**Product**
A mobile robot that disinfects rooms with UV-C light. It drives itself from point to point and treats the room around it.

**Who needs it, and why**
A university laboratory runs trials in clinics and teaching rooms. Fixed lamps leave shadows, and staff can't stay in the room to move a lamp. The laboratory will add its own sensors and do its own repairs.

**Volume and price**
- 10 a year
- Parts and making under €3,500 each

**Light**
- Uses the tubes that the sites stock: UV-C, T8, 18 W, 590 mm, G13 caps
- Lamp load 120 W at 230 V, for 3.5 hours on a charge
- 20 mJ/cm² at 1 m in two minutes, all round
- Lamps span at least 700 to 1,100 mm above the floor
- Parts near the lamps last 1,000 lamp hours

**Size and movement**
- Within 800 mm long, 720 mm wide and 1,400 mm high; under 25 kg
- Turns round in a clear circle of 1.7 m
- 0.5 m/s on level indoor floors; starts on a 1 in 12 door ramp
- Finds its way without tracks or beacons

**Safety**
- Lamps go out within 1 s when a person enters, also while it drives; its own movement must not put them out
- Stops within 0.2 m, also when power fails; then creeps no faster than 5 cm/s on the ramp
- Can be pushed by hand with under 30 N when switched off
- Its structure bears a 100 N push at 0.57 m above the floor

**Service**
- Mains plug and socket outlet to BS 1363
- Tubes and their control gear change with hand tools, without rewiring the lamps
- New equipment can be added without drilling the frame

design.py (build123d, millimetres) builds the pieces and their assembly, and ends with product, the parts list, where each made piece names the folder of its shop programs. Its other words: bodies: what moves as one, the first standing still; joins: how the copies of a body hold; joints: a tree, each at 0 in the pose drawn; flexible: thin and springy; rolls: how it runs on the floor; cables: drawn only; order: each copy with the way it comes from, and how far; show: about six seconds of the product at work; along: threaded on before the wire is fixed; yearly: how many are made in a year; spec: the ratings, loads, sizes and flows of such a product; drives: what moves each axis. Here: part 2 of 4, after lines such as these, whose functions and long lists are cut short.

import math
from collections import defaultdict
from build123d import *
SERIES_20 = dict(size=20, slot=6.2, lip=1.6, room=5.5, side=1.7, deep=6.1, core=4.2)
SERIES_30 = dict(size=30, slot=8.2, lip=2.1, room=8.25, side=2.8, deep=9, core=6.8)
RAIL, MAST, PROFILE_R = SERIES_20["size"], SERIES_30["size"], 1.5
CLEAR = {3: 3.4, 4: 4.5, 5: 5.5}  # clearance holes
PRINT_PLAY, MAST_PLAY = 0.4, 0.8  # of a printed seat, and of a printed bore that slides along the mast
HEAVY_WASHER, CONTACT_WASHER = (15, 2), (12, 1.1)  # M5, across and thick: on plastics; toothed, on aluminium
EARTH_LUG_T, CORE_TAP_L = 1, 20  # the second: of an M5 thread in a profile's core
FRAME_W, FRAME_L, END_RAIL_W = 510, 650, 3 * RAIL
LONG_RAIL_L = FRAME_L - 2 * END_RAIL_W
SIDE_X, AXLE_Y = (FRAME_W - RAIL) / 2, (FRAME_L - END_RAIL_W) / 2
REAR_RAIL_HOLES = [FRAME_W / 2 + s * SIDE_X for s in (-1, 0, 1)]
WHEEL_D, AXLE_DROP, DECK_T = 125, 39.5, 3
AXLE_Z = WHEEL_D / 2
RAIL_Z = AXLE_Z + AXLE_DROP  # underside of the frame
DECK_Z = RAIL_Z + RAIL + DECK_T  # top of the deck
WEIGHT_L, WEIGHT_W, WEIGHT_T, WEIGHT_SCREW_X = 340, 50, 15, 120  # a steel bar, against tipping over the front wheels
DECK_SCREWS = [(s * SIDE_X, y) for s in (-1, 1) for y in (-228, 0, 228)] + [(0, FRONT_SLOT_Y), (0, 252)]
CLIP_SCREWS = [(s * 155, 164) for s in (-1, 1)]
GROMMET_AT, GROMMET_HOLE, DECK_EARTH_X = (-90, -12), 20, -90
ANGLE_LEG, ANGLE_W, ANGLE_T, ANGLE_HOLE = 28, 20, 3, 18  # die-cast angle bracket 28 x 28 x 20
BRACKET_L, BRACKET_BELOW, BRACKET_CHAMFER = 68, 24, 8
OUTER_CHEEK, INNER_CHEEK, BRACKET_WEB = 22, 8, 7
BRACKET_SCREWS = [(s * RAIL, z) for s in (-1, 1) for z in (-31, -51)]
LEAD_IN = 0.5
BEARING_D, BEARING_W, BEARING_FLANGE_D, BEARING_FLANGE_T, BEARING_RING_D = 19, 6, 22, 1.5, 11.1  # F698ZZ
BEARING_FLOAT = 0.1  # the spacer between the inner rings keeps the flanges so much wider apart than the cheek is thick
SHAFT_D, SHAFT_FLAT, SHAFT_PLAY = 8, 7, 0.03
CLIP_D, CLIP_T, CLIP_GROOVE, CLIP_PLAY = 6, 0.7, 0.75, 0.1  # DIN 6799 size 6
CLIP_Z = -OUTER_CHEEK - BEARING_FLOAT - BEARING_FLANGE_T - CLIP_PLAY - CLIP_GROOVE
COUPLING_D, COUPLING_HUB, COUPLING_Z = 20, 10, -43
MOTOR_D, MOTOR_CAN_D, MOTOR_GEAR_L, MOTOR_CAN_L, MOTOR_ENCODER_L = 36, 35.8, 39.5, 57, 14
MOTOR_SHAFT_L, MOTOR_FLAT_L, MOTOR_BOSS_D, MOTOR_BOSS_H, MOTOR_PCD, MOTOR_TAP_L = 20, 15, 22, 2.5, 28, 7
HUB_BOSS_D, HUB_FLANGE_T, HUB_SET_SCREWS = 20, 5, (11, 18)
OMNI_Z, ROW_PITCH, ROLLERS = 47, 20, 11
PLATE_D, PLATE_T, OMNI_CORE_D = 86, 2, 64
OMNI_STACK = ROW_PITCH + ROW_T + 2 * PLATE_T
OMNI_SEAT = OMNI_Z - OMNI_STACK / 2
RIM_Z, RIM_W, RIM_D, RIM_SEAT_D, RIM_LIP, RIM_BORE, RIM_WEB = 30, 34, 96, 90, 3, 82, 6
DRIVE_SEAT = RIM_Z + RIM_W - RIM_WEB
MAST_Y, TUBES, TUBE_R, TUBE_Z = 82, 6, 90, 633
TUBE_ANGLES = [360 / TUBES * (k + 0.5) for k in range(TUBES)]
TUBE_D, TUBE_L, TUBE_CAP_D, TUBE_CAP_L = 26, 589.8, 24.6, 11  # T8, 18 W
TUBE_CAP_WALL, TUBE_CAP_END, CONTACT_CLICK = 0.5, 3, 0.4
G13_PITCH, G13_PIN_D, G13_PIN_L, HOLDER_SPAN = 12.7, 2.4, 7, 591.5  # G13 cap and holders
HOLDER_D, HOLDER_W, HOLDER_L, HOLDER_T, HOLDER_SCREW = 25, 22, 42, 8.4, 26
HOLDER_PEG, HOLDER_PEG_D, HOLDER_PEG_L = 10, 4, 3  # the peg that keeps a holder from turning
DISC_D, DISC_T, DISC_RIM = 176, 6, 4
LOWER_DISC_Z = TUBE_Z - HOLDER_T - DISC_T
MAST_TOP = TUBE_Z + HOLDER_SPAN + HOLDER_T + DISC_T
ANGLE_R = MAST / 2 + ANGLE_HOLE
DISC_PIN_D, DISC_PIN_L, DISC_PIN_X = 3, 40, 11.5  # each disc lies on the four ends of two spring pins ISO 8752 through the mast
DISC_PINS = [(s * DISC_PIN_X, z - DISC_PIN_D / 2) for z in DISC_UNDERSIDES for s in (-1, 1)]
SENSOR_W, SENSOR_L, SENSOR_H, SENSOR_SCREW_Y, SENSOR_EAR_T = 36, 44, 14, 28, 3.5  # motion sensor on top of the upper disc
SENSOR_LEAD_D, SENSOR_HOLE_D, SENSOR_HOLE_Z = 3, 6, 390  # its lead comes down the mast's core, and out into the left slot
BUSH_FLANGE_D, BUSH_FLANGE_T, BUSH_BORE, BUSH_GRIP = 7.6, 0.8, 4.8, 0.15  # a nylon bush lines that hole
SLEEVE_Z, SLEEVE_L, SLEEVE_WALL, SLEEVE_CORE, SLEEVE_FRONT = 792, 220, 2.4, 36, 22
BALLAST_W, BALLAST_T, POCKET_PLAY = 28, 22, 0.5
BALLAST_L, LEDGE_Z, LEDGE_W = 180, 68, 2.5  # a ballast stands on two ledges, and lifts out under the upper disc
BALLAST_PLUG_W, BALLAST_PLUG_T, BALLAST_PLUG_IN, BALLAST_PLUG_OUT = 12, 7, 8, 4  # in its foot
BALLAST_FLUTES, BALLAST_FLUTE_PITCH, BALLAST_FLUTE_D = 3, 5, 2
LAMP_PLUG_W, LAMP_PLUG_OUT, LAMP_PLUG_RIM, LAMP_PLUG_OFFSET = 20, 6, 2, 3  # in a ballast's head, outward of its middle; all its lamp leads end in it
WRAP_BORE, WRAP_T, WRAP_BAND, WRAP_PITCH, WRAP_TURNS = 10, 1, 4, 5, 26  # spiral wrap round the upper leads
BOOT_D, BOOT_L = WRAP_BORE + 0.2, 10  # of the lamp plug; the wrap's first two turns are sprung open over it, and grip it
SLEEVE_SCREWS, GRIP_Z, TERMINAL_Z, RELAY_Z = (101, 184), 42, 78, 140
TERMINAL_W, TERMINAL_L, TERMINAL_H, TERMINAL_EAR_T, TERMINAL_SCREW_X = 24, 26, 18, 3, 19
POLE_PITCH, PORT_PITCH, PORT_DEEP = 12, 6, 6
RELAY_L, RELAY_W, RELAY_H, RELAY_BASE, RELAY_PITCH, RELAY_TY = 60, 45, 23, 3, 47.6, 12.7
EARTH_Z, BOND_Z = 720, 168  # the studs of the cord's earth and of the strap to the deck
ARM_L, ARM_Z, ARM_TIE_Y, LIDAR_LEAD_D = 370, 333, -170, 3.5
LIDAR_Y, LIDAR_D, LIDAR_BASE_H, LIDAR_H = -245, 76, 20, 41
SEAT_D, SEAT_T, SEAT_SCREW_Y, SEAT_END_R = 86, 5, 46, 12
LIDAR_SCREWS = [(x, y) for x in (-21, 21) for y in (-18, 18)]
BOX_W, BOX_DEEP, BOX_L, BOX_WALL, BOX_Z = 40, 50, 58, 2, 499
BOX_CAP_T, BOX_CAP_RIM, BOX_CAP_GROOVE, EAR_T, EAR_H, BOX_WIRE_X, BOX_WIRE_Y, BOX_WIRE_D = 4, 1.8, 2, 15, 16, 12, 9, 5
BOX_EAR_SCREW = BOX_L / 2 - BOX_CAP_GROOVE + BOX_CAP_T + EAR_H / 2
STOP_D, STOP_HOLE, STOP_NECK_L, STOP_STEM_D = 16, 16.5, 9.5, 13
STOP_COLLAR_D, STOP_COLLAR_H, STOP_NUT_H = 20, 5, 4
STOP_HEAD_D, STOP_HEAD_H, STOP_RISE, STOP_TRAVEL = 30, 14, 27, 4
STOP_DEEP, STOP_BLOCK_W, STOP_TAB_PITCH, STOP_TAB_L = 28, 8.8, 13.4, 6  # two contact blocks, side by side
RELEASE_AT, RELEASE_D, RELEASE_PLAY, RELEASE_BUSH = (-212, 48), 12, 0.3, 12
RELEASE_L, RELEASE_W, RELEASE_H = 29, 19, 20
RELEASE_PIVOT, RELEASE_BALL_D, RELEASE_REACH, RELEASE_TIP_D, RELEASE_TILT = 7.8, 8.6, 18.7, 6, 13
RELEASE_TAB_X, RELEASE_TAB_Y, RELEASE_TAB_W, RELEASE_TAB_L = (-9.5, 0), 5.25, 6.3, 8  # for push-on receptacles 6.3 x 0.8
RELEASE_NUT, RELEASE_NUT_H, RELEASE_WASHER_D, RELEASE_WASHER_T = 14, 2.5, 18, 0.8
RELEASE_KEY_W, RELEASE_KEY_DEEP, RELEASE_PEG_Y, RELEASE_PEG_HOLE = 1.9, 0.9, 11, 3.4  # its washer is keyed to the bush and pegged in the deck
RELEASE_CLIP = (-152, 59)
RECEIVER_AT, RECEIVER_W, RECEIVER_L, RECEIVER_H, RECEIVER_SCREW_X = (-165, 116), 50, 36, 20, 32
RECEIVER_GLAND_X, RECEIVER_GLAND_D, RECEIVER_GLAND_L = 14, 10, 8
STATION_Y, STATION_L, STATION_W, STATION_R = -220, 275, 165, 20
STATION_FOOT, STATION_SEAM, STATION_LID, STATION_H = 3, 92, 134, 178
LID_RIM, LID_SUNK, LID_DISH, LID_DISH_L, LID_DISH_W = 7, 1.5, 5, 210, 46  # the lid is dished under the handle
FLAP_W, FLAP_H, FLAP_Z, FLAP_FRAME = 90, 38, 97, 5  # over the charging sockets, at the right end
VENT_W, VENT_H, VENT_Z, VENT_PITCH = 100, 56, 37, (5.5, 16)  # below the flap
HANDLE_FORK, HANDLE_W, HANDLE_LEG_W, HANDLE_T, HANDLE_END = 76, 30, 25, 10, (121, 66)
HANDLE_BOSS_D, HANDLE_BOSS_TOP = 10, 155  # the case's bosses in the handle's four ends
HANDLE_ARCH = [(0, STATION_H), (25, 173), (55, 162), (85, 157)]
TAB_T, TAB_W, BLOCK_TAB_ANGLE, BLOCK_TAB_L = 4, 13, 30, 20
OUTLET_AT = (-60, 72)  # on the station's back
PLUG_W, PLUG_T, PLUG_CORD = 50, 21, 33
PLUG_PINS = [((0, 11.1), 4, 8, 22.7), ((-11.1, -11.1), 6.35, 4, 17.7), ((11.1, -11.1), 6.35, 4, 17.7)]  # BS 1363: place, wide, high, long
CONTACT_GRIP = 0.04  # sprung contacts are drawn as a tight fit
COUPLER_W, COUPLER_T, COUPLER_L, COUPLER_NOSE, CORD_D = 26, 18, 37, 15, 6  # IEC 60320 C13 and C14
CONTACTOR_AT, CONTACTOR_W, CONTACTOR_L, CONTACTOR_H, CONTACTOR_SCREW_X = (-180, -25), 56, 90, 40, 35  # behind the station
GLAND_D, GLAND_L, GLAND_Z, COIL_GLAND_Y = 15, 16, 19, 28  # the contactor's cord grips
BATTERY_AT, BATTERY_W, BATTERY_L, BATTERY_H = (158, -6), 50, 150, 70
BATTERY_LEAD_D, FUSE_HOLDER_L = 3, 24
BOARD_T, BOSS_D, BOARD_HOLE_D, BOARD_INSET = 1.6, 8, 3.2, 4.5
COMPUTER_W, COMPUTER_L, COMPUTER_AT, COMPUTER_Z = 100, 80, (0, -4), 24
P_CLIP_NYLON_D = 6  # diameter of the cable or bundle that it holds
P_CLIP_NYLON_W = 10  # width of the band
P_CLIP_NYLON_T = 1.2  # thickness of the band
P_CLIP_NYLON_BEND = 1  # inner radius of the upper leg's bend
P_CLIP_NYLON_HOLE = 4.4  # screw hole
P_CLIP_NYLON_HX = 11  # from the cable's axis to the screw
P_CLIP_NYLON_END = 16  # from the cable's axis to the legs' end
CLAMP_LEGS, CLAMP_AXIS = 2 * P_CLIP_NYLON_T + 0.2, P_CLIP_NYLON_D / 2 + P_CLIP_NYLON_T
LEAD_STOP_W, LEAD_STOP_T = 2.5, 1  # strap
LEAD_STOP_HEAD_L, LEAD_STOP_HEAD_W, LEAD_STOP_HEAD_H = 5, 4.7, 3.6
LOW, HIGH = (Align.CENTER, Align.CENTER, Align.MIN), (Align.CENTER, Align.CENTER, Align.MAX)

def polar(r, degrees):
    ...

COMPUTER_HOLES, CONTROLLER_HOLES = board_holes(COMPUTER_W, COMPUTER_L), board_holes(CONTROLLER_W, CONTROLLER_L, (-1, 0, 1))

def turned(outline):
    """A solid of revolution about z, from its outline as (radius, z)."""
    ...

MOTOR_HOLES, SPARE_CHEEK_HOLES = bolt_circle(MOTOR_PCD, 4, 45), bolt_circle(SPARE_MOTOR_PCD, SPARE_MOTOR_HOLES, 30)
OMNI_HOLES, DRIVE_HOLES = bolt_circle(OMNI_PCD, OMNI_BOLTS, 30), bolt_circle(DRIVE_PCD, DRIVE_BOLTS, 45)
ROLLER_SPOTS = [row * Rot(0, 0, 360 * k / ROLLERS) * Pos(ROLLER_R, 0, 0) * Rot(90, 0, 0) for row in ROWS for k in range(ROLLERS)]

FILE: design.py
def make_lead_stop(d):
    r = d / 2
    with BuildPart() as tie:
        with Locations((-r - LEAD_STOP_T / 2, 0, -r - LEAD_STOP_HEAD_H / 2)):
            Box(LEAD_STOP_HEAD_L, LEAD_STOP_HEAD_W, LEAD_STOP_HEAD_H)
            fillet(tie.edges().filter_by(Axis.Z), LEAD_STOP_HEAD_L / 5)
            fillet(tie.faces().sort_by(Axis.Z)[0].edges(), LEAD_STOP_T / 3)
            Box(LEAD_STOP_T * 2, LEAD_STOP_W + 0.6, LEAD_STOP_HEAD_H, mode=Mode.SUBTRACT)  # the slot for the tail
            Box(LEAD_STOP_T, LEAD_STOP_W, LEAD_STOP_HEAD_H)  # the tail, cut flush
        with BuildSketch(Plane.XZ):  # the strap leaves the head sideways and comes back down into it
            Circle(r + LEAD_STOP_T)
            with Locations((-(r + LEAD_STOP_T) / 2, -(r + LEAD_STOP_T) / 2)):
                Rectangle(r + LEAD_STOP_T, r + LEAD_STOP_T)
            Circle(r, mode=Mode.SUBTRACT)
            with Locations((-r / 2, -r / 2)):
                Rectangle(r, r, mode=Mode.SUBTRACT)
        extrude(amount=LEAD_STOP_W / 2, both=True)
    return tie.part


def make_grommet():
    r, under = GROMMET_HOLE / 2, -DECK_T
    blank = turned([(r - 0.8, 1), (r - 0.2, 1.6), (r + 2, 1.6), (r + 2, 0), (r, 0), (r, under), (r + 0.4, under), (r + 0.4, under - 0.5), (r - 0.3, under - 4), (r - 0.8, under - 4)])
    with BuildPart() as grommet:
        add(blank)
        with PolarLocations(r, 8):  # slits leave eight sprung fingers
            Box(4, 2.5, 10, align=HIGH, mode=Mode.SUBTRACT)
    return grommet.part


def make_lead_bush():
    """Its flange lies on the slot's floor at z = 0, and it reaches to the mast's core."""
    long = MAST / 2 - SERIES_30["deep"] - SERIES_30["core"] / 2
    with BuildPart() as bush:
        Cylinder(BUSH_FLANGE_D / 2, BUSH_FLANGE_T, align=LOW)
        Cylinder((SENSOR_HOLE_D + BUSH_GRIP) / 2, long, align=HIGH)
        Hole(BUSH_BORE / 2)
        chamfer(bush.faces().sort_by(Axis.Z)[0].outer_wire().edges(), 0.3)
        fillet(bush.faces().sort_by(Axis.Z)[-1].inner_wires()[0].edges(), 0.6)
    return bush.part


def make_p_clip_nylon_band():
    r, b = P_CLIP_NYLON_D / 2 + P_CLIP_NYLON_T / 2, P_CLIP_NYLON_BEND + P_CLIP_NYLON_T / 2  # to the middle of the band: the loop, the upper leg's bend
    zl, zu = r + P_CLIP_NYLON_T / 2, 1.5 * P_CLIP_NYLON_T + 0.2
    fall = math.asin((zl - zu - b) / (r + b))
    xb = (r + b) * math.cos(fall)
    deg = math.degrees(fall)
    with BuildPart() as band:
        with BuildLine(Plane.XZ) as path:
            Line((P_CLIP_NYLON_END, P_CLIP_NYLON_T / 2), (0, P_CLIP_NYLON_T / 2))
            CenterArc((0, zl), r, -90, -270 - deg)
            CenterArc((xb, zu + b), b, 180 - deg, 90 + deg)
            Line((xb, zu), (P_CLIP_NYLON_END, zu))
        with BuildSketch(Plane(origin=(P_CLIP_NYLON_END, 0, P_CLIP_NYLON_T / 2), x_dir=(0, 1, 0), z_dir=(-1, 0, 0))):
            Rectangle(P_CLIP_NYLON_W, P_CLIP_NYLON_T)
        sweep(path=path.line)
        with Locations((P_CLIP_NYLON_HX, 0)):
            Cylinder(P_CLIP_NYLON_HOLE / 2, 10, mode=Mode.SUBTRACT)
        fillet(band.edges().filter_by(Axis.Z).group_by(Axis.X)[-1], 0.4 * P_CLIP_NYLON_W)  # the legs' rounded ends
    return band.part


def make_earth_lug():
    with BuildPart() as lug:
        Cylinder(5, EARTH_LUG_T, align=LOW)
        with Locations((5.5, 0, 0)):
            Box(5, 3, EARTH_LUG_T, align=LOW)
        with BuildSketch(Plane.YZ.offset(7)):
            with Locations((0, 2.2)):
                Circle(2.2)
                Circle(1.2, mode=Mode.SUBTRACT)
        extrude(amount=10)
        Hole(2.65)
    return lug.part


# ======== Bought: drive
def make_bearing_outer():
    """z = 0 is the face of the flange that lies on the cheek."""
    r, shield = BEARING_D / 2, BEARING_RING_D / 2 + 0.1
    top, bottom = BEARING_FLANGE_T, BEARING_FLANGE_T - BEARING_W
    return turned([(shield, bottom + 0.3), (r - 1.5, bottom + 0.3), (r - 1.5, bottom), (r - 0.3, bottom), (r, bottom + 0.3), (r, 0), (BEARING_FLANGE_D / 2, 0),
                   (BEARING_FLANGE_D / 2, top), (r - 1.5, top), (r - 1.5, top - 0.3), (shield, top - 0.3)])


def make_bearing_inner():
    with BuildPart() as ring:
        with Locations((0, 0, BEARING_FLANGE_T)):
            Cylinder(BEARING_RING_D / 2, BEARING_W, align=HIGH)
        Hole(SHAFT_D / 2)
        chamfer(ring.edges().filter_by(GeomType.CIRCLE).filter_by(lambda e: e.radius < SHAFT_D / 2 + 1), 0.3)
    return ring.part


def coupling_jaws(angles, width):
    with BuildSketch() as jaws:
        for a in angles:
            Polygon((0, 0), polar(COUPLING_D, a - width / 2), polar(COUPLING_D, a + width / 2), align=None)
        Circle(COUPLING_D / 2, mode=Mode.INTERSECT)
        Circle(SHAFT_D / 2 + 0.5, mode=Mode.SUBTRACT)
    return jaws.sketch


def make_coupling_hub():
    """z = 0 is the middle of the coupling."""
    jaws = coupling_jaws((45, 225), 50)
    with BuildPart() as half:
        with Locations((0, 0, COUPLING_HUB / 2)):
            Cylinder(COUPLING_D / 2, COUPLING_HUB, align=LOW)
        Hole(SHAFT_D / 2)
        extrude(Plane.XY.offset(COUPLING_HUB / 2) * jaws, amount=COUPLING_HUB - 1, dir=(0, 0, -1))
        with BuildSketch(Plane.YZ):
            with Locations((0, COUPLING_HUB)):
                Circle(2)
        extrude(amount=COUPLING_D, mode=Mode.SUBTRACT)
    return half.part


def make_coupling_spider():
    arms = coupling_jaws((0, 90, 180, 270), 40)
    with BuildPart() as spider:
        Cylinder(SHAFT_D / 2 + 0.5, COUPLING_HUB - 2)
        extrude(arms, amount=COUPLING_HUB / 2 - 1, both=True)
    return spider.part


def make_gearbox():
    with BuildPart() as box:
        Cylinder(MOTOR_D / 2, MOTOR_GEAR_L, align=HIGH)
        chamfer(box.edges().filter_by(GeomType.CIRCLE), 0.4)
        Cylinder(MOTOR_BOSS_D / 2, MOTOR_BOSS_H, align=LOW)
        with Locations(*MOTOR_HOLES):
            Cylinder(1.5, 2 * MOTOR_TAP_L, mode=Mode.SUBTRACT)
        Cylinder(SHAFT_D / 2 + 0.1, 2 * MOTOR_TAP_L, mode=Mode.SUBTRACT)
    return box.part


MOTOR_PLUG = (0, -7, -MOTOR_GEAR_L - MOTOR_CAN_L - MOTOR_ENCODER_L - 2)


def make_motor():
    with BuildPart() as motor:
        with Locations((0, 0, -MOTOR_GEAR_L)):
            Cylinder(MOTOR_CAN_D / 2, MOTOR_CAN_L, align=HIGH)
        fillet(motor.edges().group_by(Axis.Z)[0], 1)
        with Locations((0, 0, -MOTOR_GEAR_L - MOTOR_CAN_L)):
            Cylinder(0.45 * MOTOR_CAN_D, MOTOR_ENCODER_L, align=HIGH)  # encoder under its cap
        with Locations(MOTOR_PLUG):
            Box(15, 5, 5)  # six-way plug
    return motor.part


def make_motor_shaft():
    with BuildPart() as shaft:
        with Locations((0, 0, MOTOR_SHAFT_L)):
            Cylinder(SHAFT_D / 2, MOTOR_SHAFT_L + MOTOR_TAP_L, align=HIGH)
        chamfer(shaft.edges().group_by(Axis.Z)[-1], 0.4)
        with Locations((SHAFT_FLAT, 0, MOTOR_SHAFT_L)):
            Box(SHAFT_D, SHAFT_D, MOTOR_FLAT_L, align=HIGH, mode=Mode.SUBTRACT)
    return shaft.part


# ======== Bought: lamps
def make_lamp_glass():
    outer, neck, inside = TUBE_D / 2, TUBE_CAP_D / 2 - TUBE_CAP_WALL, TUBE_D / 2 - 1.8
    lower = [(inside, TUBE_CAP_END), (neck, TUBE_CAP_END), (neck, TUBE_CAP_L), (outer, TUBE_CAP_L + 3)]
    return turned(lower + [(r, TUBE_L - z) for r, z in reversed(lower)])


def make_lamp_cap():
    with BuildPart() as cap:
        Cylinder(TUBE_CAP_D / 2, TUBE_CAP_L, align=LOW)
        fillet(cap.edges().group_by(Axis.Z)[0], 1)
        with Locations((0, 0, TUBE_CAP_END)):
            Cylinder(TUBE_CAP_D / 2 - TUBE_CAP_WALL, TUBE_CAP_L, align=LOW, mode=Mode.SUBTRACT)
        with GridLocations(0, G13_PITCH, 1, 2):
            Cylinder(G13_PIN_D / 2, G13_PIN_L, align=HIGH)
    return cap.part


def make_lampholder():
    """The pins slide in along the slot from +x, and are turned a quarter in the ring groove until they click into the contacts."""
    ring = (G13_PITCH + G13_PIN_D) / 2
    with BuildPart() as holder:
        with BuildSketch():
            Circle(HOLDER_D / 2)
            Rectangle(HOLDER_L, HOLDER_W, align=(Align.MAX, Align.CENTER))
        extrude(amount=HOLDER_T)
        with BuildSketch(Plane.XY.offset(HOLDER_T)):
            Circle(ring)
            Circle(ring - G13_PIN_D, mode=Mode.SUBTRACT)
            with Locations(*[polar(ring + CONTACT_CLICK, side * 90 + flank * 10.5) for side in (-1, 1) for flank in (-1, 1)]):
                Circle(2 * CONTACT_CLICK, mode=Mode.SUBTRACT)
            with Locations((-G13_PITCH / 2, 0)):
                Rectangle(HOLDER_D, G13_PIN_D + 0.6, align=(Align.MIN, Align.CENTER))
        extrude(amount=-G13_PIN_L - 0.5, mode=Mode.SUBTRACT)
        with Locations((-HOLDER_SCREW, 0)):
            Cylinder(1.5, 7, align=LOW, mode=Mode.SUBTRACT)
        with Locations((-HOLDER_PEG, 0)):
            Cylinder(HOLDER_PEG_D / 2, HOLDER_PEG_L, align=HIGH)
    return holder.part


def plug_section(wide, grip=0):
    """Of a ballast's plug: two bevelled corners are its key."""
    with BuildSketch() as section:
        Rectangle(wide + grip, BALLAST_PLUG_T + grip)
        chamfer(section.vertices().group_by(Axis.Y)[-1], 1.5)
    return section.sketch


LAMP_SOCKET = Location((LAMP_PLUG_OFFSET, 0, BALLAST_L), 90)


def make_ballast():
    inlet, outlet = plug_section(BALLAST_PLUG_W), plug_section(LAMP_PLUG_W)
    with BuildPart() as ballast:
        Box(BALLAST_T, BALLAST_W, BALLAST_L, align=LOW)
        fillet(ballast.edges().filter_by(Axis.Z), 1.5)
        chamfer(ballast.edges().group_by(Axis.Z)[-1], 1)
        extrude(inlet, amount=BALLAST_PLUG_IN, mode=Mode.SUBTRACT)
        extrude(LAMP_SOCKET * outlet, amount=-BALLAST_PLUG_IN, mode=Mode.SUBTRACT)
        with GridLocations(BALLAST_FLUTE_PITCH, BALLAST_W, BALLAST_FLUTES, 2):
            Cylinder(BALLAST_FLUTE_D / 2, BALLAST_L, align=LOW, mode=Mode.SUBTRACT)
    return ballast.part


def make_ballast_plug():
    section = plug_section(BALLAST_PLUG_W, CONTACT_GRIP)
    with BuildPart() as plug:
        extrude(section, amount=BALLAST_PLUG_IN)
        chamfer(plug.edges().group_by(Axis.Z)[-1], LEAD_IN)
        Box(BALLAST_PLUG_W + 2, BALLAST_PLUG_T + 2, BALLAST_PLUG_OUT, align=HIGH)
    return plug.part


def make_lamp_plug():
    """Its nose points down; the upper leads leave through its boot, the lower ones beside it."""
    section = plug_section(LAMP_PLUG_W, CONTACT_GRIP)
    with BuildPart() as plug:
        extrude(section, amount=-BALLAST_PLUG_IN)
        chamfer(plug.edges().group_by(Axis.Z)[0], LEAD_IN)
        Box(LAMP_PLUG_W + 2 * LAMP_PLUG_RIM, BALLAST_PLUG_T + 2 * LAMP_PLUG_RIM, LAMP_PLUG_OUT, align=LOW)
        with BuildSketch(Plane.XY.offset(LAMP_PLUG_OUT)):
            Circle(BOOT_D / 2)
            Circle(BOOT_D / 2 - WRAP_T, mode=Mode.SUBTRACT)
        extrude(amount=BOOT_L)
    return plug.part


def make_spiral_wrap():
    with BuildPart() as wrap:
        with BuildLine() as path:
            Helix(WRAP_PITCH, WRAP_TURNS * WRAP_PITCH, WRAP_BORE / 2)
        with BuildSketch(Plane.XZ):
            with Locations((WRAP_BORE / 2, 0)):
                Rectangle(WRAP_T, WRAP_BAND, align=Align.MIN)
        sweep(path=path.line, is_frenet=True)
    return wrap.part


def make_relay():
    with BuildPart() as relay:
        Box(RELAY_L, RELAY_W, RELAY_H, align=LOW)
        fillet(relay.edges().filter_by(Axis.Z), 2)
        for end in (-1, 1):
            with Locations((end * RELAY_L / 2, 0, RELAY_BASE)):
                Box(2 * (RELAY_L - RELAY_PITCH), 10, RELAY_H, align=LOW, mode=Mode.SUBTRACT)
            with Locations((end * RELAY_PITCH / 2, 0)):
                Hole(CLEAR[4] / 2)
            for side in (-1, 1):  # screw terminals
                with Locations((end * (RELAY_PITCH / 2 + 3), side * RELAY_TY, 14)):
                    Box(17, 11, RELAY_H, align=LOW, mode=Mode.SUBTRACT)
                with Locations((end * RELAY_PITCH / 2, side * RELAY_TY, 14)):
                    Cylinder(4, 3.5, align=LOW)
    return relay.part


def make_terminal_block():
    """Two poles, each with an inlet and three outlets: a push-in port for each wire."""
    with BuildPart() as block:
        with BuildSketch():
            SlotCenterToCenter(2 * TERMINAL_SCREW_X, 9)
            with GridLocations(2 * TERMINAL_SCREW_X, 0, 2, 1):
                Circle(CLEAR[3] / 2, mode=Mode.SUBTRACT)
        extrude(amount=TERMINAL_EAR_T)
        Box(TERMINAL_W, TERMINAL_L, TERMINAL_H, align=LOW)
        with BuildSketch(Plane.XY.offset(TERMINAL_H)):
            with GridLocations(POLE_PITCH, PORT_PITCH, 2, 4):
                Circle(1.8)
        extrude(amount=-PORT_DEEP, mode=Mode.SUBTRACT)
    return block.part


def make_contactor():
    """A closed box with a cord grip at each end, and a smaller one at the side for the lead of its coil and current switch."""
    glands = [(Plane.XZ.offset(s * CONTACTOR_L / 2), 0, s, GLAND_D, CORD_D) for s in (-1, 1)] + [(Plane.YZ.offset(CONTACTOR_W / 2), COIL_GLAND_Y, 1, GLAND_D - 3, 4)]
    with BuildPart() as box:
        with BuildSketch():
            RectangleRounded(CONTACTOR_W, CONTACTOR_L, 4)
        extrude(amount=CONTACTOR_H)
        fillet(box.edges().group_by(Axis.Z)[-1], 2)
        with BuildSketch():
            SlotCenterToCenter(2 * CONTACTOR_SCREW_X, TAB_W)
            with GridLocations(2 * CONTACTOR_SCREW_X, 0, 2, 1):
                Circle(CLEAR[4] / 2, mode=Mode.SUBTRACT)
        extrude(amount=TAB_T)
        for wall, along, out, flats, bore in glands:
            with BuildSketch(wall):
                with Locations((along, GLAND_Z)):
                    RegularPolygon(flats / 2, 6, major_radius=False)
                    Circle(bore / 2, mode=Mode.SUBTRACT)
            extrude(amount=out * GLAND_L)
    return box.part


# ======== Bought: sensors, computer and supply
def make_lidar_base():
    r = LIDAR_D / 2
    blank = turned([(0, 0), (r - 1, 0), (r, 1), (r, LIDAR_BASE_H - 3), (r - 1, LIDAR_BASE_H), (8.1, LIDAR_BASE_H), (8.1, 10), (0, 10)])
    with BuildPart() as base:
        add(blank)
        with Locations(*LIDAR_SCREWS):
            Cylinder(1.5, 6, align=LOW, mode=Mode.SUBTRACT)
    return base.part


def make_lidar_rotor():
    r, bottom = LIDAR_D / 2 - 1.5, LIDAR_BASE_H + 0.8
    with BuildPart() as rotor:
        with Locations((0, 0, bottom)):
            Cone(r, r - 1, LIDAR_H - bottom, align=LOW)
        fillet(rotor.edges().group_by(Axis.Z)[-1], 6)
        with Locations((0, 0, 10)):
            Cylinder(8, bottom - 10, align=LOW)
        with BuildSketch(Plane.YZ.offset(r - 7)):  # the window of the laser and its camera
            with Locations((0, bottom + 8)):
                SlotOverall(38, 9)
        extrude(amount=8, mode=Mode.SUBTRACT)
    return rotor.part


def make_motion_sensor():
    with BuildPart() as sensor:
        with BuildSketch():
            RectangleRounded(SENSOR_W, SENSOR_L, 5)
        extrude(amount=SENSOR_H)
        fillet(sensor.edges().group_by(Axis.Z)[-1], 3)
        with BuildSketch():
            SlotCenterToCenter(2 * SENSOR_SCREW_Y, 9, rotation=90)
            with GridLocations(0, 2 * SENSOR_SCREW_Y, 1, 2):
                Circle(CLEAR[3] / 2, mode=Mode.SUBTRACT)
        extrude(amount=SENSOR_EAR_T)
        Cylinder(SENSOR_LEAD_D / 2, SENSOR_EAR_T, align=LOW, mode=Mode.SUBTRACT)
    return sensor.part


def make_receiver():
    """A closed box with its aerial inside, and a cord grip toward the controller."""
    with BuildPart() as box:
        with BuildSketch():
            RectangleRounded(RECEIVER_W, RECEIVER_L, 4)
        extrude(amount=RECEIVER_H)
        fillet(box.edges().group_by(Axis.Z)[-1], 2)
        with BuildSketch():
            SlotCenterToCenter(2 * RECEIVER_SCREW_X, TAB_W)
            with GridLocations(2 * RECEIVER_SCREW_X, 0, 2, 1):
                Circle(CLEAR[4] / 2, mode=Mode.SUBTRACT)
        extrude(amount=TAB_T)
        with BuildSketch(Plane.XZ.offset(RECEIVER_L / 2)):
            with Locations((RECEIVER_GLAND_X, RECEIVER_H / 2)):
                RegularPolygon(RECEIVER_GLAND_D / 2, 6, major_radius=False)
                Circle(SENSOR_LEAD_D / 2, mode=Mode.SUBTRACT)
        extrude(amount=RECEIVER_GLAND_L)
    return box.part


def make_computer():
    with BuildPart() as computer:
        with BuildSketch():
            RectangleRounded(COMPUTER_W, COMPUTER_L, 3)
            with Locations(*COMPUTER_HOLES):
                Circle(BOARD_HOLE_D / 2, mode=Mode.SUBTRACT)
        extrude(amount=BOARD_T)
        with Locations((COMPUTER_W / 2 - 5, 0, BOARD_T)):
            Box(5, 51, 8, align=LOW)  # 40-way header
        with Locations((5, 0, BOARD_T)):
            Box(40, 58, 8, align=LOW)  # module and heat sink
            with GridLocations(0, 5.6, 1, 11):
                Box(40, 2, 20, align=LOW)
    return computer.part


def make_computer_ports():
    with BuildPart() as ports:
        with Locations((8.5 - COMPUTER_W / 2, 0, BOARD_T)):
            Box(17, 56, 3, align=LOW)
            with GridLocations(0, 20, 1, 3):
                Box(17, 16, 15, align=LOW)
                with Locations((-4, 0, 4)):
                    Box(10, 12.5, 8, align=LOW, mode=Mode.SUBTRACT)
    return ports.part


def under_arch(drop):
    """All that lies under the curve of the handle, lowered by drop."""
    crest = [(-y, z - drop) for y, z in reversed(HANDLE_ARCH[1:])] + [(y, z - drop) for y, z in HANDLE_ARCH]
    with BuildPart() as room:
        with BuildSketch(Plane.YZ.offset(-STATION_L)):
            with BuildLine():
                Spline(*crest)
                Polyline(crest[-1], (crest[-1][0], 0), (crest[0][0], 0), crest[0])
            make_face()
        extrude(amount=2 * STATION_L)
    return room.part


HANDLE_SLANT = math.degrees(math.atan2(HANDLE_END[1], HANDLE_END[0] - HANDLE_FORK))
HANDLE_BOSSES = [(i * HANDLE_END[0], j * HANDLE_END[1], HANDLE_BOSS_TOP) for i in (-1, 1) for j in (-1, 1)]


def handle_plan():
    """A bar that forks at each end into two legs."""
    along, across = Vector(polar(HANDLE_LEG_W / 2, HANDLE_SLANT)), Vector(polar(HANDLE_LEG_W / 2, HANDLE_SLANT + 90))
    inner, outer = Vector(HANDLE_END) + along + across, Vector(HANDLE_END) + along - across
    quarter = [outer - along * outer.Y / along.Y, outer, inner, inner - along * (inner.Y - HANDLE_W / 2) / along.Y]
    half = [(p.X, p.Y) for p in quarter] + [(-p.X, p.Y) for p in quarter[:0:-1]]
    with BuildSketch() as plan:
        Polygon(*half, *[(-x, -y) for x, y in half], align=None)
        fillet([v for v in plan.vertices() if abs(v.Y) < HANDLE_W], 20)
        fillet([v for v in plan.vertices() if abs(v.Y) > 1.6 * HANDLE_W], HANDLE_LEG_W / 2 - 0.5)
    return plan.sketch


def make_station_handle():
    plan, above, below = handle_plan(), under_arch(0), under_arch(HANDLE_T)
    seam = turned([(7.6, 2), (8.4, 2), (8.4, 12), (7.6, 12)])  # round a screw's plug
    with BuildPart() as handle:
        extrude(plan, amount=STATION_H + 1)
        add(above, mode=Mode.INTERSECT)
        fillet(handle.faces().sort_by(Axis.Z)[-1].edges(), 6)
        add(below, mode=Mode.SUBTRACT)
        with Locations(*HANDLE_BOSSES):
            Cylinder((HANDLE_BOSS_D - 0.04) / 2, 2 * HANDLE_T, align=HIGH, mode=Mode.SUBTRACT)
            add(seam, mode=Mode.SUBTRACT)
    return handle.part


def make_station_case():
    below, half = under_arch(HANDLE_T), STATION_L / 2
    with BuildPart() as posts:  # the lid rises to the handle at each corner
        for i, j, angle in ((1, 1, HANDLE_SLANT), (-1, 1, 180 - HANDLE_SLANT), (-1, -1, 180 + HANDLE_SLANT), (1, -1, -HANDLE_SLANT)):
            for z, reach, wide in ((STATION_LID - LID_SUNK - LID_DISH, 42, HANDLE_LEG_W + 2), (STATION_H - 15, 12, HANDLE_LEG_W - 1)):
                with BuildSketch(Plane.XY.offset(z)):
                    with Locations(Location((i * HANDLE_END[0], j * HANDLE_END[1]), angle)):
                        SlotCenterPoint((-reach / 2, 0), (0, 0), wide)
            loft()
        add(below, mode=Mode.INTERSECT)
    with BuildPart() as case:
        with BuildSketch(Plane.XY.offset(STATION_FOOT)):
            RectangleRounded(STATION_L, STATION_W, STATION_R)
        extrude(amount=STATION_LID - STATION_FOOT)
        fillet(case.edges().group_by(Axis.Z)[0], 6)
        fillet(case.edges().group_by(Axis.Z)[-1], 3)
        with BuildSketch(Plane.XY.offset(STATION_LID)):  # the lid's sunk panel
            RectangleRounded(STATION_L - 2 * LID_RIM, STATION_W - 2 * LID_RIM, STATION_R - LID_RIM)
        extrude(amount=-LID_SUNK, mode=Mode.SUBTRACT)
        for deep, long, wide in ((0, STATION_L - 3 * LID_RIM, STATION_W - 3 * LID_RIM), (LID_DISH, LID_DISH_L, LID_DISH_W)):
            with BuildSketch(Plane.XY.offset(STATION_LID - LID_SUNK - deep)):
                RectangleRounded(long, wide, STATION_R - LID_RIM)
        loft(mode=Mode.SUBTRACT)
        add(posts.part)
        with Locations(*HANDLE_BOSSES):
            Cylinder(HANDLE_BOSS_D / 2, 2 * HANDLE_T, align=HIGH)
        with BuildSketch(Plane.XY.offset(STATION_SEAM)):
            RectangleRounded(STATION_L + 2, STATION_W + 2, STATION_R + 1)
            RectangleRounded(STATION_L - 1.4, STATION_W - 1.4, STATION_R - 0.7, mode=Mode.SUBTRACT)
        extrude(amount=0.8, mode=Mode.SUBTRACT)
        with GridLocations(STATION_L - 60, STATION_W - 50, 2, 2):
            Cylinder(10, STATION_FOOT, align=LOW)
        right, left = Plane.YZ.offset(half), Plane.YZ.rotated((0, 0, 180)).offset(half)
        with BuildSketch(right):  # the flap's frame above, the vent below
            with Locations((0, FLAP_Z)):
                RectangleRounded(FLAP_W + 2 * FLAP_FRAME, FLAP_H + 2 * FLAP_FRAME, FLAP_FRAME)
            with Locations((0, VENT_Z)):
                RectangleRounded(VENT_W, VENT_H, 4)
        extrude(amount=-2, mode=Mode.SUBTRACT)
        with BuildSketch(right.offset(-2)):
            with Locations((0, FLAP_Z)):
                RectangleRounded(FLAP_W, FLAP_H, 3)
        extrude(amount=1.5)
        with BuildSketch(right):
            with Locations((0, VENT_Z)):
                with GridLocations(*VENT_PITCH, 17, 3):
                    Rectangle(VENT_PITCH[0] - 2, VENT_PITCH[1] - 2)
        extrude(amount=-6, mode=Mode.SUBTRACT)
        with BuildSketch(left):  # fan grille above, socket panel below
            with Locations((0, 99)):
                RectangleRounded(96, 42, 5)
            with Locations((0, 41)):
                RectangleRounded(100, 56, 4)
        extrude(amount=-2, mode=Mode.SUBTRACT)
        with BuildSketch(left):
            with Locations((9, 99)):
                with GridLocations(5, 12, 12, 3):
                    Rectangle(2.6, 10)
            with Locations((6, 41)):
                with GridLocations(27, 0, 3, 1):
                    Rectangle(16, 24)
        extrude(amount=-6, mode=Mode.SUBTRACT)
        with BuildSketch(left.offset(-2)):
            with Locations((-35, 99)):
                Circle(7)
            with Locations((-40, 41)):
                SlotOverall(13, 6, rotation=90)
        extrude(amount=1.8)
        back = Plane.XZ.offset(-STATION_W / 2)
        with BuildSketch(back):  # display and lamp outlet
            with Locations((20, 65)):
                RectangleRounded(80, 40, 4)
        extrude(amount=1, mode=Mode.SUBTRACT)
        with BuildSketch(back):
            for at, wide, high, _ in PLUG_PINS:
                with Locations(Vector(OUTLET_AT) + Vector(at)):
                    Rectangle(wide - CONTACT_GRIP, high - CONTACT_GRIP)
        extrude(amount=25, mode=Mode.SUBTRACT)
    return case.part


def make_mains_plug():
    """Its pins point to -z, and its cord leaves along -y."""
    half = PLUG_W / 2
    with BuildPart() as plug:
        with BuildSketch() as face:
            Polygon((-half, -half), (half, -half), (half, 0), (half / 2, half), (-half / 2, half), (-half, 0), align=None)
            fillet(face.vertices(), 6)
        extrude(amount=PLUG_T)
        fillet(plug.edges().group_by(Axis.Z)[-1], 3)
        with BuildSketch(Plane.XZ):
            with Locations((0, PLUG_T / 2)):
                Circle(CORD_D / 2 + 2)
        extrude(amount=PLUG_CORD)
        for at, wide, high, long in PLUG_PINS:
            with Locations(at):
                Box(wide, high, long, align=HIGH)
        chamfer(plug.edges().filter_by(Plane.XY).filter_by(lambda e: e.center().Z < 0), 1.2)
    return plug.part


def cord_end(nose, grip, mode):
    """Half of an IEC cord coupler: its cord leaves along +z, and the socket's nose, or the room for it, lies at z = 0."""
    with BuildPart() as end:
        with BuildSketch():
            RectangleRounded(COUPLER_W, COUPLER_T, 4)
        extrude(amount=COUPLER_L)
        chamfer(end.edges().group_by(Axis.Z)[-1], 4)
        chamfer(end.edges().group_by(Axis.Z)[0], LEAD_IN)
        with BuildSketch():
            RectangleRounded(COUPLER_W - 4 + grip, COUPLER_T - 4 + grip, 2)
        extrude(amount=nose, mode=mode)
        Hole(CORD_D / 2)
    return end.part


def make_cord_plug():
    return cord_end(COUPLER_NOSE, 0, Mode.SUBTRACT)


def make_cord_socket():
    return cord_end(-COUPLER_NOSE, CONTACT_GRIP, Mode.ADD)

def make_battery_plug():  # plug and socket are drawn as one
    with BuildPart() as plug:
        with BuildSketch():
            RectangleRounded(16, 8.2, 2)
            with GridLocations(7.2, 0, 2, 1):
                Circle(BATTERY_LEAD_D / 2, mode=Mode.SUBTRACT)
        extrude(amount=21, both=True)
        chamfer([e for face in plug.faces().filter_by(Plane.XY) for e in face.outer_wire().edges()], 1.4)
    return plug.part


def make_fuse_holder():
    """The lead runs through along z; the fuse lies under the cap at +x."""
    with BuildPart() as holder:
        with BuildSketch():
            SlotCenterPoint((5, 0), (10, 0), 10)
            Circle(BATTERY_LEAD_D / 2, mode=Mode.SUBTRACT)
        extrude(amount=FUSE_HOLDER_L / 2, both=True)
        with Locations((18, 0)):
            Box(16, 12, FUSE_HOLDER_L - 4)
        fillet(holder.edges().group_by(Axis.X)[-1], 2)
    return holder.part


def make_battery():  # its balance lead is left out
    with BuildPart() as pack:
        Box(BATTERY_W, BATTERY_L, BATTERY_H, align=LOW)
        fillet(pack.edges(), 7)
        for s in (-1, 1):
            with BuildSketch(Plane.XZ.offset(s * BATTERY_L / 2)):  # the shrink wrap ends short of the cells' end covers
                with Locations((0, BATTERY_H / 2)):
                    RectangleRounded(BATTERY_W - 15, BATTERY_H - 15, 9)
            extrude(amount=0.8, both=True, mode=Mode.SUBTRACT)
    return pack.part


def make_stop_body():
    """Its collar lies on the panel's front at z = 0."""
    with BuildPart() as body:
        Cylinder(STOP_COLLAR_D / 2, STOP_COLLAR_H, align=LOW)
        fillet(body.edges().group_by(Axis.Z)[-1], 1.2)
        Cylinder(STOP_D / 2, STOP_NECK_L, align=HIGH)
        Cylinder(STOP_STEM_D / 2 + 0.15, STOP_COLLAR_H, align=LOW, mode=Mode.SUBTRACT)
    return body.part


def make_stop_head():
    with BuildPart() as head:
        with Locations((0, 0, STOP_RISE)):
            Cylinder(STOP_HEAD_D / 2, STOP_HEAD_H, align=HIGH)
            fillet(head.edges().group_by(Axis.Z)[-1], STOP_HEAD_H / 2)
            fillet(head.edges().group_by(Axis.Z)[0], 1.5)
            Cylinder(STOP_STEM_D / 2, STOP_RISE - STOP_TRAVEL, align=HIGH)
    return head.part


def make_stop_nut():
    with BuildPart() as nut:
        with Locations((0, 0, -BOX_WALL - STOP_NUT_H / 2)):
            Cylinder(STOP_COLLAR_D / 2, STOP_NUT_H)
            with PolarLocations(STOP_COLLAR_D / 2, 12):
                Cylinder(1, STOP_NUT_H, mode=Mode.SUBTRACT)
        Hole(STOP_D / 2)
    return nut.part


def make_stop_contacts():
    with BuildPart() as contacts:
        with Locations((0, 0, -STOP_NECK_L)):
            Box(STOP_COLLAR_D, STOP_COLLAR_D, 6, align=HIGH)
            fillet(contacts.edges().filter_by(Axis.Z), 2)
            with GridLocations(STOP_BLOCK_W, 0, 2, 1):
                Box(STOP_BLOCK_W - 0.3, STOP_D + 2, STOP_DEEP - STOP_NECK_L, align=HIGH)
        with Locations((0, 0, -STOP_DEEP)):
            with GridLocations(STOP_BLOCK_W, STOP_TAB_PITCH, 2, 2):
                Box(2.8, 0.5, STOP_TAB_L, align=HIGH)
    return contacts.part


def make_release_body():
    """The case with its tabs lies under the panel, at z = 0 and below; the bush's keyway faces +y."""
    with BuildPart() as body:
        Box(RELEASE_L, RELEASE_W, RELEASE_H, align=HIGH)
        chamfer(body.edges().group_by(Axis.Z)[0], 1)
        Cylinder(RELEASE_D / 2, RELEASE_BUSH, align=LOW)
        chamfer(body.edges().group_by(Axis.Z)[-1], LEAD_IN)
        with Locations((0, RELEASE_D / 2, 0)):
            Box(RELEASE_KEY_W, 2 * RELEASE_KEY_DEEP, RELEASE_BUSH, align=LOW, mode=Mode.SUBTRACT)
        with Locations((0, 0, RELEASE_PIVOT - RELEASE_BALL_D / 2)):
            Cylinder(RELEASE_BALL_D / 2 + 0.05, RELEASE_BUSH, align=LOW, mode=Mode.SUBTRACT)
        with Locations(*[(x, s * RELEASE_TAB_Y, -RELEASE_H) for x in RELEASE_TAB_X for s in (-1, 1)]):
            Box(0.8, RELEASE_TAB_W, RELEASE_TAB_L, align=HIGH)
    return body.part


def make_release_lever():
    """Drawn with its contacts closed."""
    with BuildPart() as lever:
        with Locations(Location((0, 0, RELEASE_PIVOT), (0, RELEASE_TILT, 0))):
            Sphere(RELEASE_BALL_D / 2)
            Cone(RELEASE_TIP_D / 3, RELEASE_TIP_D / 2, RELEASE_REACH, align=LOW)
            with Locations((0, 0, RELEASE_REACH)):
                Sphere(RELEASE_TIP_D / 2)
    return lever.part


def make_release_washer():
    peg = RELEASE_PEG_HOLE - 0.6
    with BuildPart() as washer:
        with BuildSketch():
            Circle(RELEASE_WASHER_D / 2)
            Rectangle(peg, RELEASE_PEG_Y + RELEASE_WASHER_T / 2, align=(Align.CENTER, Align.MIN))
            Circle((RELEASE_D + RELEASE_PLAY) / 2, mode=Mode.SUBTRACT)
            with Locations((0, RELEASE_D / 2 - RELEASE_KEY_DEEP + 0.1)):
                Rectangle(RELEASE_KEY_W - 0.2, 2 * RELEASE_KEY_DEEP, align=(Align.CENTER, Align.MIN))
        extrude(amount=RELEASE_WASHER_T)
        with Locations((0, RELEASE_PEG_Y, 0)):
            Box(peg, RELEASE_WASHER_T, DECK_T - 1, align=HIGH)
    return washer.part


def make_release_nut():
    with BuildPart() as nut:
        with BuildSketch():
            RegularPolygon(RELEASE_NUT / 2, 6, major_radius=False)
            Circle(RELEASE_D / 2, mode=Mode.SUBTRACT)
        extrude(amount=RELEASE_NUT_H)
    return nut.part


# ======== Layout: where each copy stands, what it moves with, and the order of assembly
X, Y, Z = Vector(1, 0, 0), Vector(0, 1, 0), Vector(0, 0, 1)
places, bodies, joints, joins, drives, wheels = defaultdict(list), {"chassis": []}, [], [], [], []
slot_nuts = defaultdict(list)  # of each profile


def frame(origin, z=Z, x=None):
    return Location(Plane(origin, x_dir=x, z_dir=z))


def way(place, axis):
    return (place * Pos(axis)).position - place.position


def xyz(vector):
    return [round(v, 4) + 0.0 for v in vector]


def copy(piece, place, body=None):
    places[piece].append(place)
    name = f"{piece}-{len(places[piece])}"
    if body:
        bodies.setdefault(body, []).append(name)
    return name


def put(copies, come_from=None, travel=30, **more):
    step = {"put": [copies] if isinstance(copies, str) else list(copies), **more}
    return step if come_from is None else {**step, "from": xyz(come_from), "travel": travel}


def group(name, steps, come_from=None, travel=30):
    return [{"group": name, "steps": steps}, put("@" + name, come_from, travel)]


def hinge(name, on, place, axis=Z, **more):
    joints.append({"name": name, "type": "hinge", "on": on, "moves": name, "at": xyz(place.position), "axis": xyz(axis), **more})


def slot_screw(rail, point, out, along, grip, screw):
    """A screw through grip mm into a slot nut; point lies on the profile's face, over the slot."""
    series = SERIES_30 if rail.startswith("Mast") else SERIES_20
    thread = screw.split()[-1].split("x")[0]
    slot_nuts[rail].append(copy(f"Slot nut {series['size']} {thread}", frame(Vector(point) - out * series["lip"], out, along)))
    return copy(screw, frame(Vector(point) + out * grip, out))


def washer_screw(washer, rail, point, out, along, grip, screw, travel):
    """The steps for a slot screw with a washer under its head."""
    thick = {"Heavy washer": HEAVY_WASHER, "Contact washer": CONTACT_WASHER}[washer][1]
    return [put(copy(washer, frame(Vector(point) + out * grip, out)), out, travel), put(slot_screw(rail, point, out, along, grip + thick, screw), out, travel)]


def earth_stud(rail, point, out, along, tail, under=0):
    """A screw that holds nothing but one lug, on a washer whose teeth cut through the oxide."""
    face, thick = Vector(point) + out * under, CONTACT_WASHER[1]
    return [put(copy("Contact washer", frame(face, out)), out, 10), put(copy("Earth lug", frame(face + out * thick, out, tail)), out, 10),
            put(slot_screw(rail, point, out, along, under + thick + EARTH_LUG_T, "Button screw M5x10"), out, 15)]


def angle_bracket(corner, first, second, rails, grips=(0, 0)):
    """Its legs run along first and second; each is screwed to its rail, if one is named."""
    steps = [put(copy("Angle bracket", frame(corner, second, first)), (first + second).normalized(), 20)]
    for rail, along, out, under in zip(rails, (first, second), (second, first), grips):
        seat = (rail, Vector(corner) + along * ANGLE_HOLE - out * under, out, along, ANGLE_T + under)
        if under:
            steps += washer_screw("Contact washer", *seat, "Button screw M5x12", 35)
        elif rail:
            steps.append(put(slot_screw(*seat, "Button screw M5x10" if rail.startswith("Mast") else "Button screw M5x8"), out, 35))
    return steps


# ---- Frame
RAIL_MID, RAIL_TOP = RAIL_Z + RAIL / 2, RAIL_Z + RAIL
end_rails = {s: copy(piece, frame((-FRAME_W / 2, s * AXLE_Y, RAIL_MID), X, Y)) for s, piece in ((-1, "End rail"), (1, "Rear rail"))}
long_rails = {s: copy("Long rail", frame((s * SIDE_X, LONG_RAIL_L / 2, RAIL_MID), -Y, X)) for s in (-1, 0, 1)}
cross_rails = {s: copy("Cross rail", frame((s * RAIL / 2, MAST_Y, RAIL_MID), X * s, Y)) for s in (-1, 1)}
mast = copy("Mast", Pos(0, MAST_Y, DECK_Z))
behind_frame = lambda z, out: frame((z - FRAME_W / 2, FRAME_L / 2 + out, RAIL_MID), Y)
frame_steps = [put([copy("Heavy washer", behind_frame(z, 0)) for z in REAR_RAIL_HOLES], Y, 10),
               put([copy("Cap screw M5x80", behind_frame(z, HEAVY_WASHER[1])) for z in REAR_RAIL_HOLES], Y, 90)]
for i in (-1, 1):
    for j in (-1, 1):
        frame_steps += angle_bracket((i * (SIDE_X - RAIL / 2), j * LONG_RAIL_L / 2, RAIL_MID), X * -i, Y * -j, (end_rails[j], long_rails[i]))
    frame_steps += angle_bracket((i * RAIL / 2, i * LONG_RAIL_L / 2, RAIL_MID), X * i, Y * -i, (end_rails[i], long_rails[0]))
    frame_steps += angle_bracket((i * RAIL / 2, MAST_Y - RAIL / 2, RAIL_MID), X * i, -Y, (cross_rails[i], long_rails[0]))
    frame_steps += angle_bracket((i * (SIDE_X - RAIL / 2), MAST_Y + RAIL / 2, RAIL_MID), X * -i, Y, (cross_rails[i], long_rails[i]))


def deck_screw(x, y, grip, screw):
    """Through grip mm and the deck, into the rail below."""
    if y < -LONG_RAIL_L / 2:
        rail, along = end_rails[-1], X
    elif round(abs(x)) in (0, SIDE_X):
        rail, along = long_rails[round(x / SIDE_X)], Y
    else:
        rail, along = cross_rails[1 if x > 0 else -1], X
    return slot_screw(rail, (x, y, RAIL_TOP), Z, along, DECK_T + grip, screw)


def deck_bolts(points, screw, above=0, below=0):
    """M4 screws through the deck, with lock nuts under it."""
    return [put([copy(screw, Pos(x, y, DECK_Z + above)) for x, y in points], Z),
            put([copy("Lock nut M4", frame((x, y, RAIL_TOP - below), -Z)) for x, y in points], -Z, 15)]


deck = copy("Deck", Pos(0, 0, RAIL_TOP))
grommet = copy("Grommet", Pos(*GROMMET_AT, DECK_Z))
joins.append([grommet, deck, "snap"])
frame_steps += [put(deck, Z), put([deck_screw(x, y, 0, "Cap screw M5x8") for x, y in DECK_SCREWS], Z), put(grommet, Z, 10)]
frame_steps += [put(copy("Rear weight", Pos(0, AXLE_Y, RAIL_TOP)), Z),
                put([slot_screw(end_rails[1], (s * WEIGHT_SCREW_X, AXLE_Y, RAIL_TOP), Z, X, WEIGHT_T, "Button screw M5x20") for s in (-1, 1)], Z)]
clips = [*[((x, y), X * x) for x, y in CLIP_SCREWS], (RELEASE_CLIP, Y)]  # each one's screw, and the way from its cable to the screw
frame_steps += [put([copy("Cord clamp", frame((*at, RAIL_TOP), -Z, toward) * Pos(-P_CLIP_NYLON_HX, 0, 0)) for at, toward in clips], -Z),
                *deck_bolts([at for at, _ in clips], "Cap screw M4x12", below=CLAMP_LEGS)]
release_place = Pos(*RELEASE_AT, RAIL_TOP)
release = [copy("Release switch", release_place), copy("Release switch lever", release_place, "brake release")]
hinge("brake release", "chassis", release_place * Pos(0, 0, RELEASE_PIVOT), -Y, range=[0, 2 * RELEASE_TILT], holds_by=release)
over_lever = [xyz(Z * RELEASE_BUSH), xyz(X * 2.5), xyz(Z * RELEASE_REACH)]  # the lever leans toward +x
frame_steps += [put(release, path=[xyz(-Z * (RELEASE_BUSH + 1)), xyz(-X * 2.5), xyz(-Z * 2 * RELEASE_REACH)]),
                put(copy("Release switch washer", Pos(*RELEASE_AT, DECK_Z)), path=over_lever), put(copy("Release switch nut", Pos(*RELEASE_AT, DECK_Z + RELEASE_WASHER_T)), path=over_lever)]


# ---- Wheel units
def omni_wheel(name, axle):
    out = way(axle, Z)
    on_hub = lambda piece, place: copy(piece, axle * place, name)
    wheel = [on_hub("Roller carrier", Pos(0, 0, OMNI_Z)), *[on_hub("Side plate", Pos(0, 0, OMNI_SEAT + z)) for z in (0, OMNI_STACK - PLATE_T)]]
    tyre = []
    for k, spot in enumerate(ROLLER_SPOTS, 1):
        roller, place = f"{name} roller {k}", axle * Pos(0, 0, OMNI_Z) * spot
        tyre.append(copy("Roller", place, roller))
        hinge(roller, name, place, way(place, Z))
    return [put(on_hub("Omni hub", Pos())), put(wheel + tyre, out, 40),
            put([on_hub("Cap screw M4x45", frame((x, y, OMNI_SEAT - HUB_FLANGE_T), -Z)) for x, y in OMNI_HOLES], -out, 60),
            put([on_hub("Lock nut M4", Pos(x, y, OMNI_SEAT + OMNI_STACK)) for x, y in OMNI_HOLES], out, 15)], tyre


def drive_wheel(name, axle):
    out = way(axle, Z)
    on_hub = lambda piece, place: copy(piece, axle * place, name)
    rim, tyre, cap = on_hub("Rim", Pos(0, 0, RIM_Z)), on_hub("Tyre", Pos(0, 0, RIM_Z + RIM_W / 2)), on_hub("Wheel cap", Pos(0, 0, RIM_Z + RIM_W))
    screws = [on_hub("Cap screw M4x10", frame((x, y, DRIVE_SEAT - HUB_FLANGE_T), -Z)) for x, y in DRIVE_HOLES]
    return [put([rim, tyre, cap]), put(on_hub("Drive hub", Pos()), -out, 40), put(screws, -out, 60)], [tyre]


def wheel_unit(side, end):
    """A bracket with its bearings, shaft, coupling and wheel; the rear ones carry a motor, and in front the spider's preload keeps the spare hub on."""
    driven = end > 0
    name = ("left" if side < 0 else "right") + (" drive wheel" if driven else " omni wheel")
    out = X * side
    axle = frame((side * FRAME_W / 2, end * AXLE_Y, AXLE_Z), out, -Z)
    turning = lambda piece, place: copy(piece, axle * place, name)
    hinge(name, "chassis", axle, X)
    bracket, shaft = copy("Wheel bracket", axle), turning("Wheel shaft", Pos())
    outboard, inboard = [[copy("Bearing outer ring", axle * seat), turning("Bearing inner ring", seat)] for seat in (Pos(), frame((0, 0, -OUTER_CHEEK - BEARING_FLOAT), -Z))]
    joins.extend([inner, shaft, "press"] for _, inner in (outboard, inboard))
    spacer = turning("Bearing spacer", Pos(0, 0, BEARING_FLANGE_T - BEARING_W))
    # Each bearing is pressed on by its inner ring, with the shaft's collar on the anvil; the sleeve for the second goes through the motor's seat.
    steps = [put(bracket), *group(name + " shaft", [put(shaft), put(outboard, -out, 45), put(spacer, -out, 45)], out, 50), put(inboard, -out, 60)]
    middle = Pos(0, 0, COUPLING_Z)
    coupling = [turning("Coupling hub", middle), turning("Coupling spider", middle), turning("Coupling hub", middle * Rot(180, 0, 0))]
    clip = turning("E-clip", Pos(0, 0, CLIP_Z + CLIP_GROOVE - CLIP_T) * Rot(0, 0, 180))
    joins.append([clip, shaft, "snap"])
    steps += [put(clip, -Z, 35), put(coupling, -out, 45)]
    set_screw = lambda z: turning("Set screw M4x6", frame((SHAFT_FLAT - SHAFT_D / 2 + 6, 0, z), X))
    set_screws = [set_screw(COUPLING_Z + COUPLING_HUB)]
    if driven:
        face = Pos(0, 0, -BRACKET_L)
        gearbox, motor_shaft = copy("Gearbox", axle * face), turning("Motor shaft", face)
        screws = [copy("Cap screw M3x12", axle * Pos(x, y, INNER_CHEEK - BRACKET_L)) for x, y in MOTOR_HOLES]
        steps += [put([gearbox, copy("Motor", axle * face), motor_shaft], -out, 30), put(screws, out, 80)]
        set_screws.append(set_screw(COUPLING_Z - COUPLING_HUB))
        drives.append({"joint": name, "by": [gearbox, motor_shaft], "rated": 1.5, "peak": 3.5, "speed": 610})  # peak at 2.4 A; speed on 22.2 V, without load
    wheel_steps, tyre = (drive_wheel if driven else omni_wheel)(name, axle)
    wheels.append([name, *tyre])
    steps += [*group(name, wheel_steps, out, 45), put(set_screws + [set_screw(z) for z in HUB_SET_SCREWS], -Z, 10)]
    screws = [slot_screw(end_rails[end], (axle * Pos(-AXLE_DROP, y, z)).position, -Z, X, BRACKET_WEB, "Cap screw M5x12") for y, z in BRACKET_SCREWS]
    return [*group(name + " unit", steps, out, 220), put(screws, -Z, 20)]


wheel_steps = [step for end in (1, -1) for side in (-1, 1) for step in wheel_unit(side, end)]

# ---- Mast foot, lidar arm, switch box
on_mast = lambda x, y, z: Vector(x, MAST_Y + y, z)
lead_bush = copy("Lead bush", frame(on_mast(SERIES_30["deep"] - MAST / 2, 0, SENSOR_HOLE_Z), -X))
joins.append([lead_bush, mast, "press"])
mast_steps = [put(lead_bush, -X, 20)]
for out, rail in ((X, cross_rails[1]), (-X, cross_rails[-1]), (Y, long_rails[0]), (-Y, long_rails[0])):
    mast_steps += angle_bracket(on_mast(0, 0, DECK_Z) + out * MAST / 2, out, Z, (rail, mast), (DECK_T, 0))
mast_steps += [*earth_stud(mast, on_mast(-MAST / 2, 0, BOND_Z), -X, Z, Z), *earth_stud(cross_rails[-1], (DECK_EARTH_X, MAST_Y, RAIL_TOP), Z, X, X, DECK_T)]

arm = copy("Lidar arm", frame(on_mast(0, -MAST / 2, ARM_Z), -Y, X))
seat_place = Pos(0, LIDAR_Y, ARM_Z + RAIL / 2)
lidar_place = seat_place * Pos(0, 0, SEAT_T)
lidar = [copy("Lidar base", lidar_place), copy("Lidar rotor", lidar_place * Rot(0, 0, -20), "lidar")]
hinge("lidar", "chassis", lidar_place)
drives.append({"joint": "lidar", "by": lidar, "rated": 0.01, "peak": 0.02, "speed": 3600})
arm_steps = [put(copy("Heavy washer", frame(on_mast(0, MAST / 2, ARM_Z), Y)), Y), put(copy("Cap screw M5x45", frame(on_mast(0, MAST / 2 + HEAVY_WASHER[1], ARM_Z), Y)), Y, 55),
             *angle_bracket(on_mast(0, -MAST / 2, ARM_Z - RAIL / 2), -Y, -Z, (arm, mast)),
             *group("lidar on its seat", [put(copy("Lidar seat", seat_place)), put(lidar, Z),
                                          put([copy("Button screw M3x10", seat_place * frame((x, y, 0), -Z)) for x, y in LIDAR_SCREWS], -Z, 15)], Z),
             put([slot_screw(arm, (0, LIDAR_Y + s * SEAT_SCREW_Y, ARM_Z + RAIL / 2), Z, Y, SEAT_T, "Button screw M5x10") for s in (-1, 1)], Z, 15)]

BOX_Y = MAST / 2 + BOX_CAP_RIM + PRINT_PLAY / 2 + BOX_DEEP / 2
switch_place = frame(on_mast(0, BOX_Y + BOX_DEEP / 2, BOX_Z), Y, -X)
case, stop_nut, stop_contacts = copy("Switch case", Pos(on_mast(0, BOX_Y, BOX_Z))), copy("Stop switch nut", switch_place), copy("Stop switch contacts", switch_place)
switch = [copy("Stop switch", switch_place), copy("Stop switch head", switch_place, "stop switch")]
joints.append({"name": "stop switch", "type": "slide", "on": "chassis", "moves": "stop switch", "at": xyz(switch_place.position), "axis": xyz(-Y),
               "range": [0, STOP_TRAVEL], "holds_by": switch})
caps = [put(copy("Switch cap", frame(on_mast(0, BOX_Y, BOX_Z + s * (BOX_L / 2 - BOX_CAP_GROOVE)), Z * s, X * s)), Z * s, 10) for s in (-1, 1)]
in_box = lambda z, side=1: on_mast(side * BOX_WIRE_X, MAST / 2 + BOX_WIRE_Y, BOX_Z + z)
lead_stops = [put(copy(piece, frame(in_box(s * (BOX_L / 2 - BOX_CAP_GROOVE - LEAD_STOP_HEAD_W / 2), side), X * side, -Y)), Z * s, 10)
              for piece, s, side in (("Lead stop", 1, 1), ("Lead stop", -1, 1), ("Cable stop", -1, -1))]
box_steps = [*group("switch box", [put(case), put(switch, Y), put(stop_nut, path=[xyz(-Y * 10), xyz(Z * BOX_L)]), put(stop_contacts, path=[xyz(-Y * 5), xyz(Z * BOX_L)]), *lead_stops, *caps], Y),
             *[step for s in (-1, 1) for step in washer_screw("Heavy washer", mast, on_mast(0, MAST / 2, BOX_Z + s * BOX_EAR_SCREW), Y, Z, EAR_T, "Button screw M5x25", 30)]]

# ---- Lamp head
holders = defaultdict(list)  # of each tube


def lamp_disc(name, place):
    up, steps, screws = way(place, Z), [put(copy("Lamp disc", place))], []
    for angle in TUBE_ANGLES:
        radial = Vector(*polar(1, angle))
        holder = copy("Lampholder", frame(place.position + radial * TUBE_R + up * DISC_T, up, radial))
        holders[angle].append(holder)
        steps.append(put(holder, up, 15))
        screws.append(copy("Button screw M3x12", frame(place.position + radial * (TUBE_R - HOLDER_SCREW), -up)))
    return group(name, [*steps, put(screws, -up, 15)], Z, MAST_TOP - place.position.Z + 20)


def disc_mount(name, place, under):
    """Two pins through the mast set the disc level and at its height; two angle brackets are pushed up against it, and it is bolted to them."""
    pins = [copy("Disc pin", frame(on_mast(x, 0, z), Y, -Z)) for x, z in DISC_PINS if z == under - DISC_PIN_D / 2]
    joins.extend([pin, mast, "press"] for pin in pins)
    return [put(pins, -Y, DISC_PIN_L), *lamp_disc(name, place), *[step for s in (-1, 1) for step in angle_bracket(on_mast(s * MAST / 2, 0, under), X * s, -Z, (None, mast))],
            put([copy("Heavy washer", Pos(on_mast(s * ANGLE_R, 0, under + DISC_T))) for s in (-1, 1)], Z, 15),
            put([copy("Button screw M5x20", Pos(on_mast(s * ANGLE_R, 0, under + DISC_T + HEAVY_WASHER[1]))) for s in (-1, 1)], Z),
            put([copy("Lock nut M5", frame(on_mast(s * ANGLE_R, 0, under - ANGLE_T), -Z)) for s in (-1, 1)], -Z)]


head_steps = disc_mount("lower disc", Pos(on_mast(0, 0, LOWER_DISC_Z)), LOWER_DISC_Z)
sleeve_place = Pos(on_mast(0, 0, SLEEVE_Z))
sleeve, terminal_place = copy("Sleeve", sleeve_place), frame(on_mast(0, -SLEEVE_FRONT, SLEEVE_Z + TERMINAL_Z), -Y, X)
grip_place, sensor_place = frame(on_mast(0, -SLEEVE_FRONT, SLEEVE_Z + GRIP_Z), -Y, X), Pos(on_mast(0, 0, MAST_TOP))
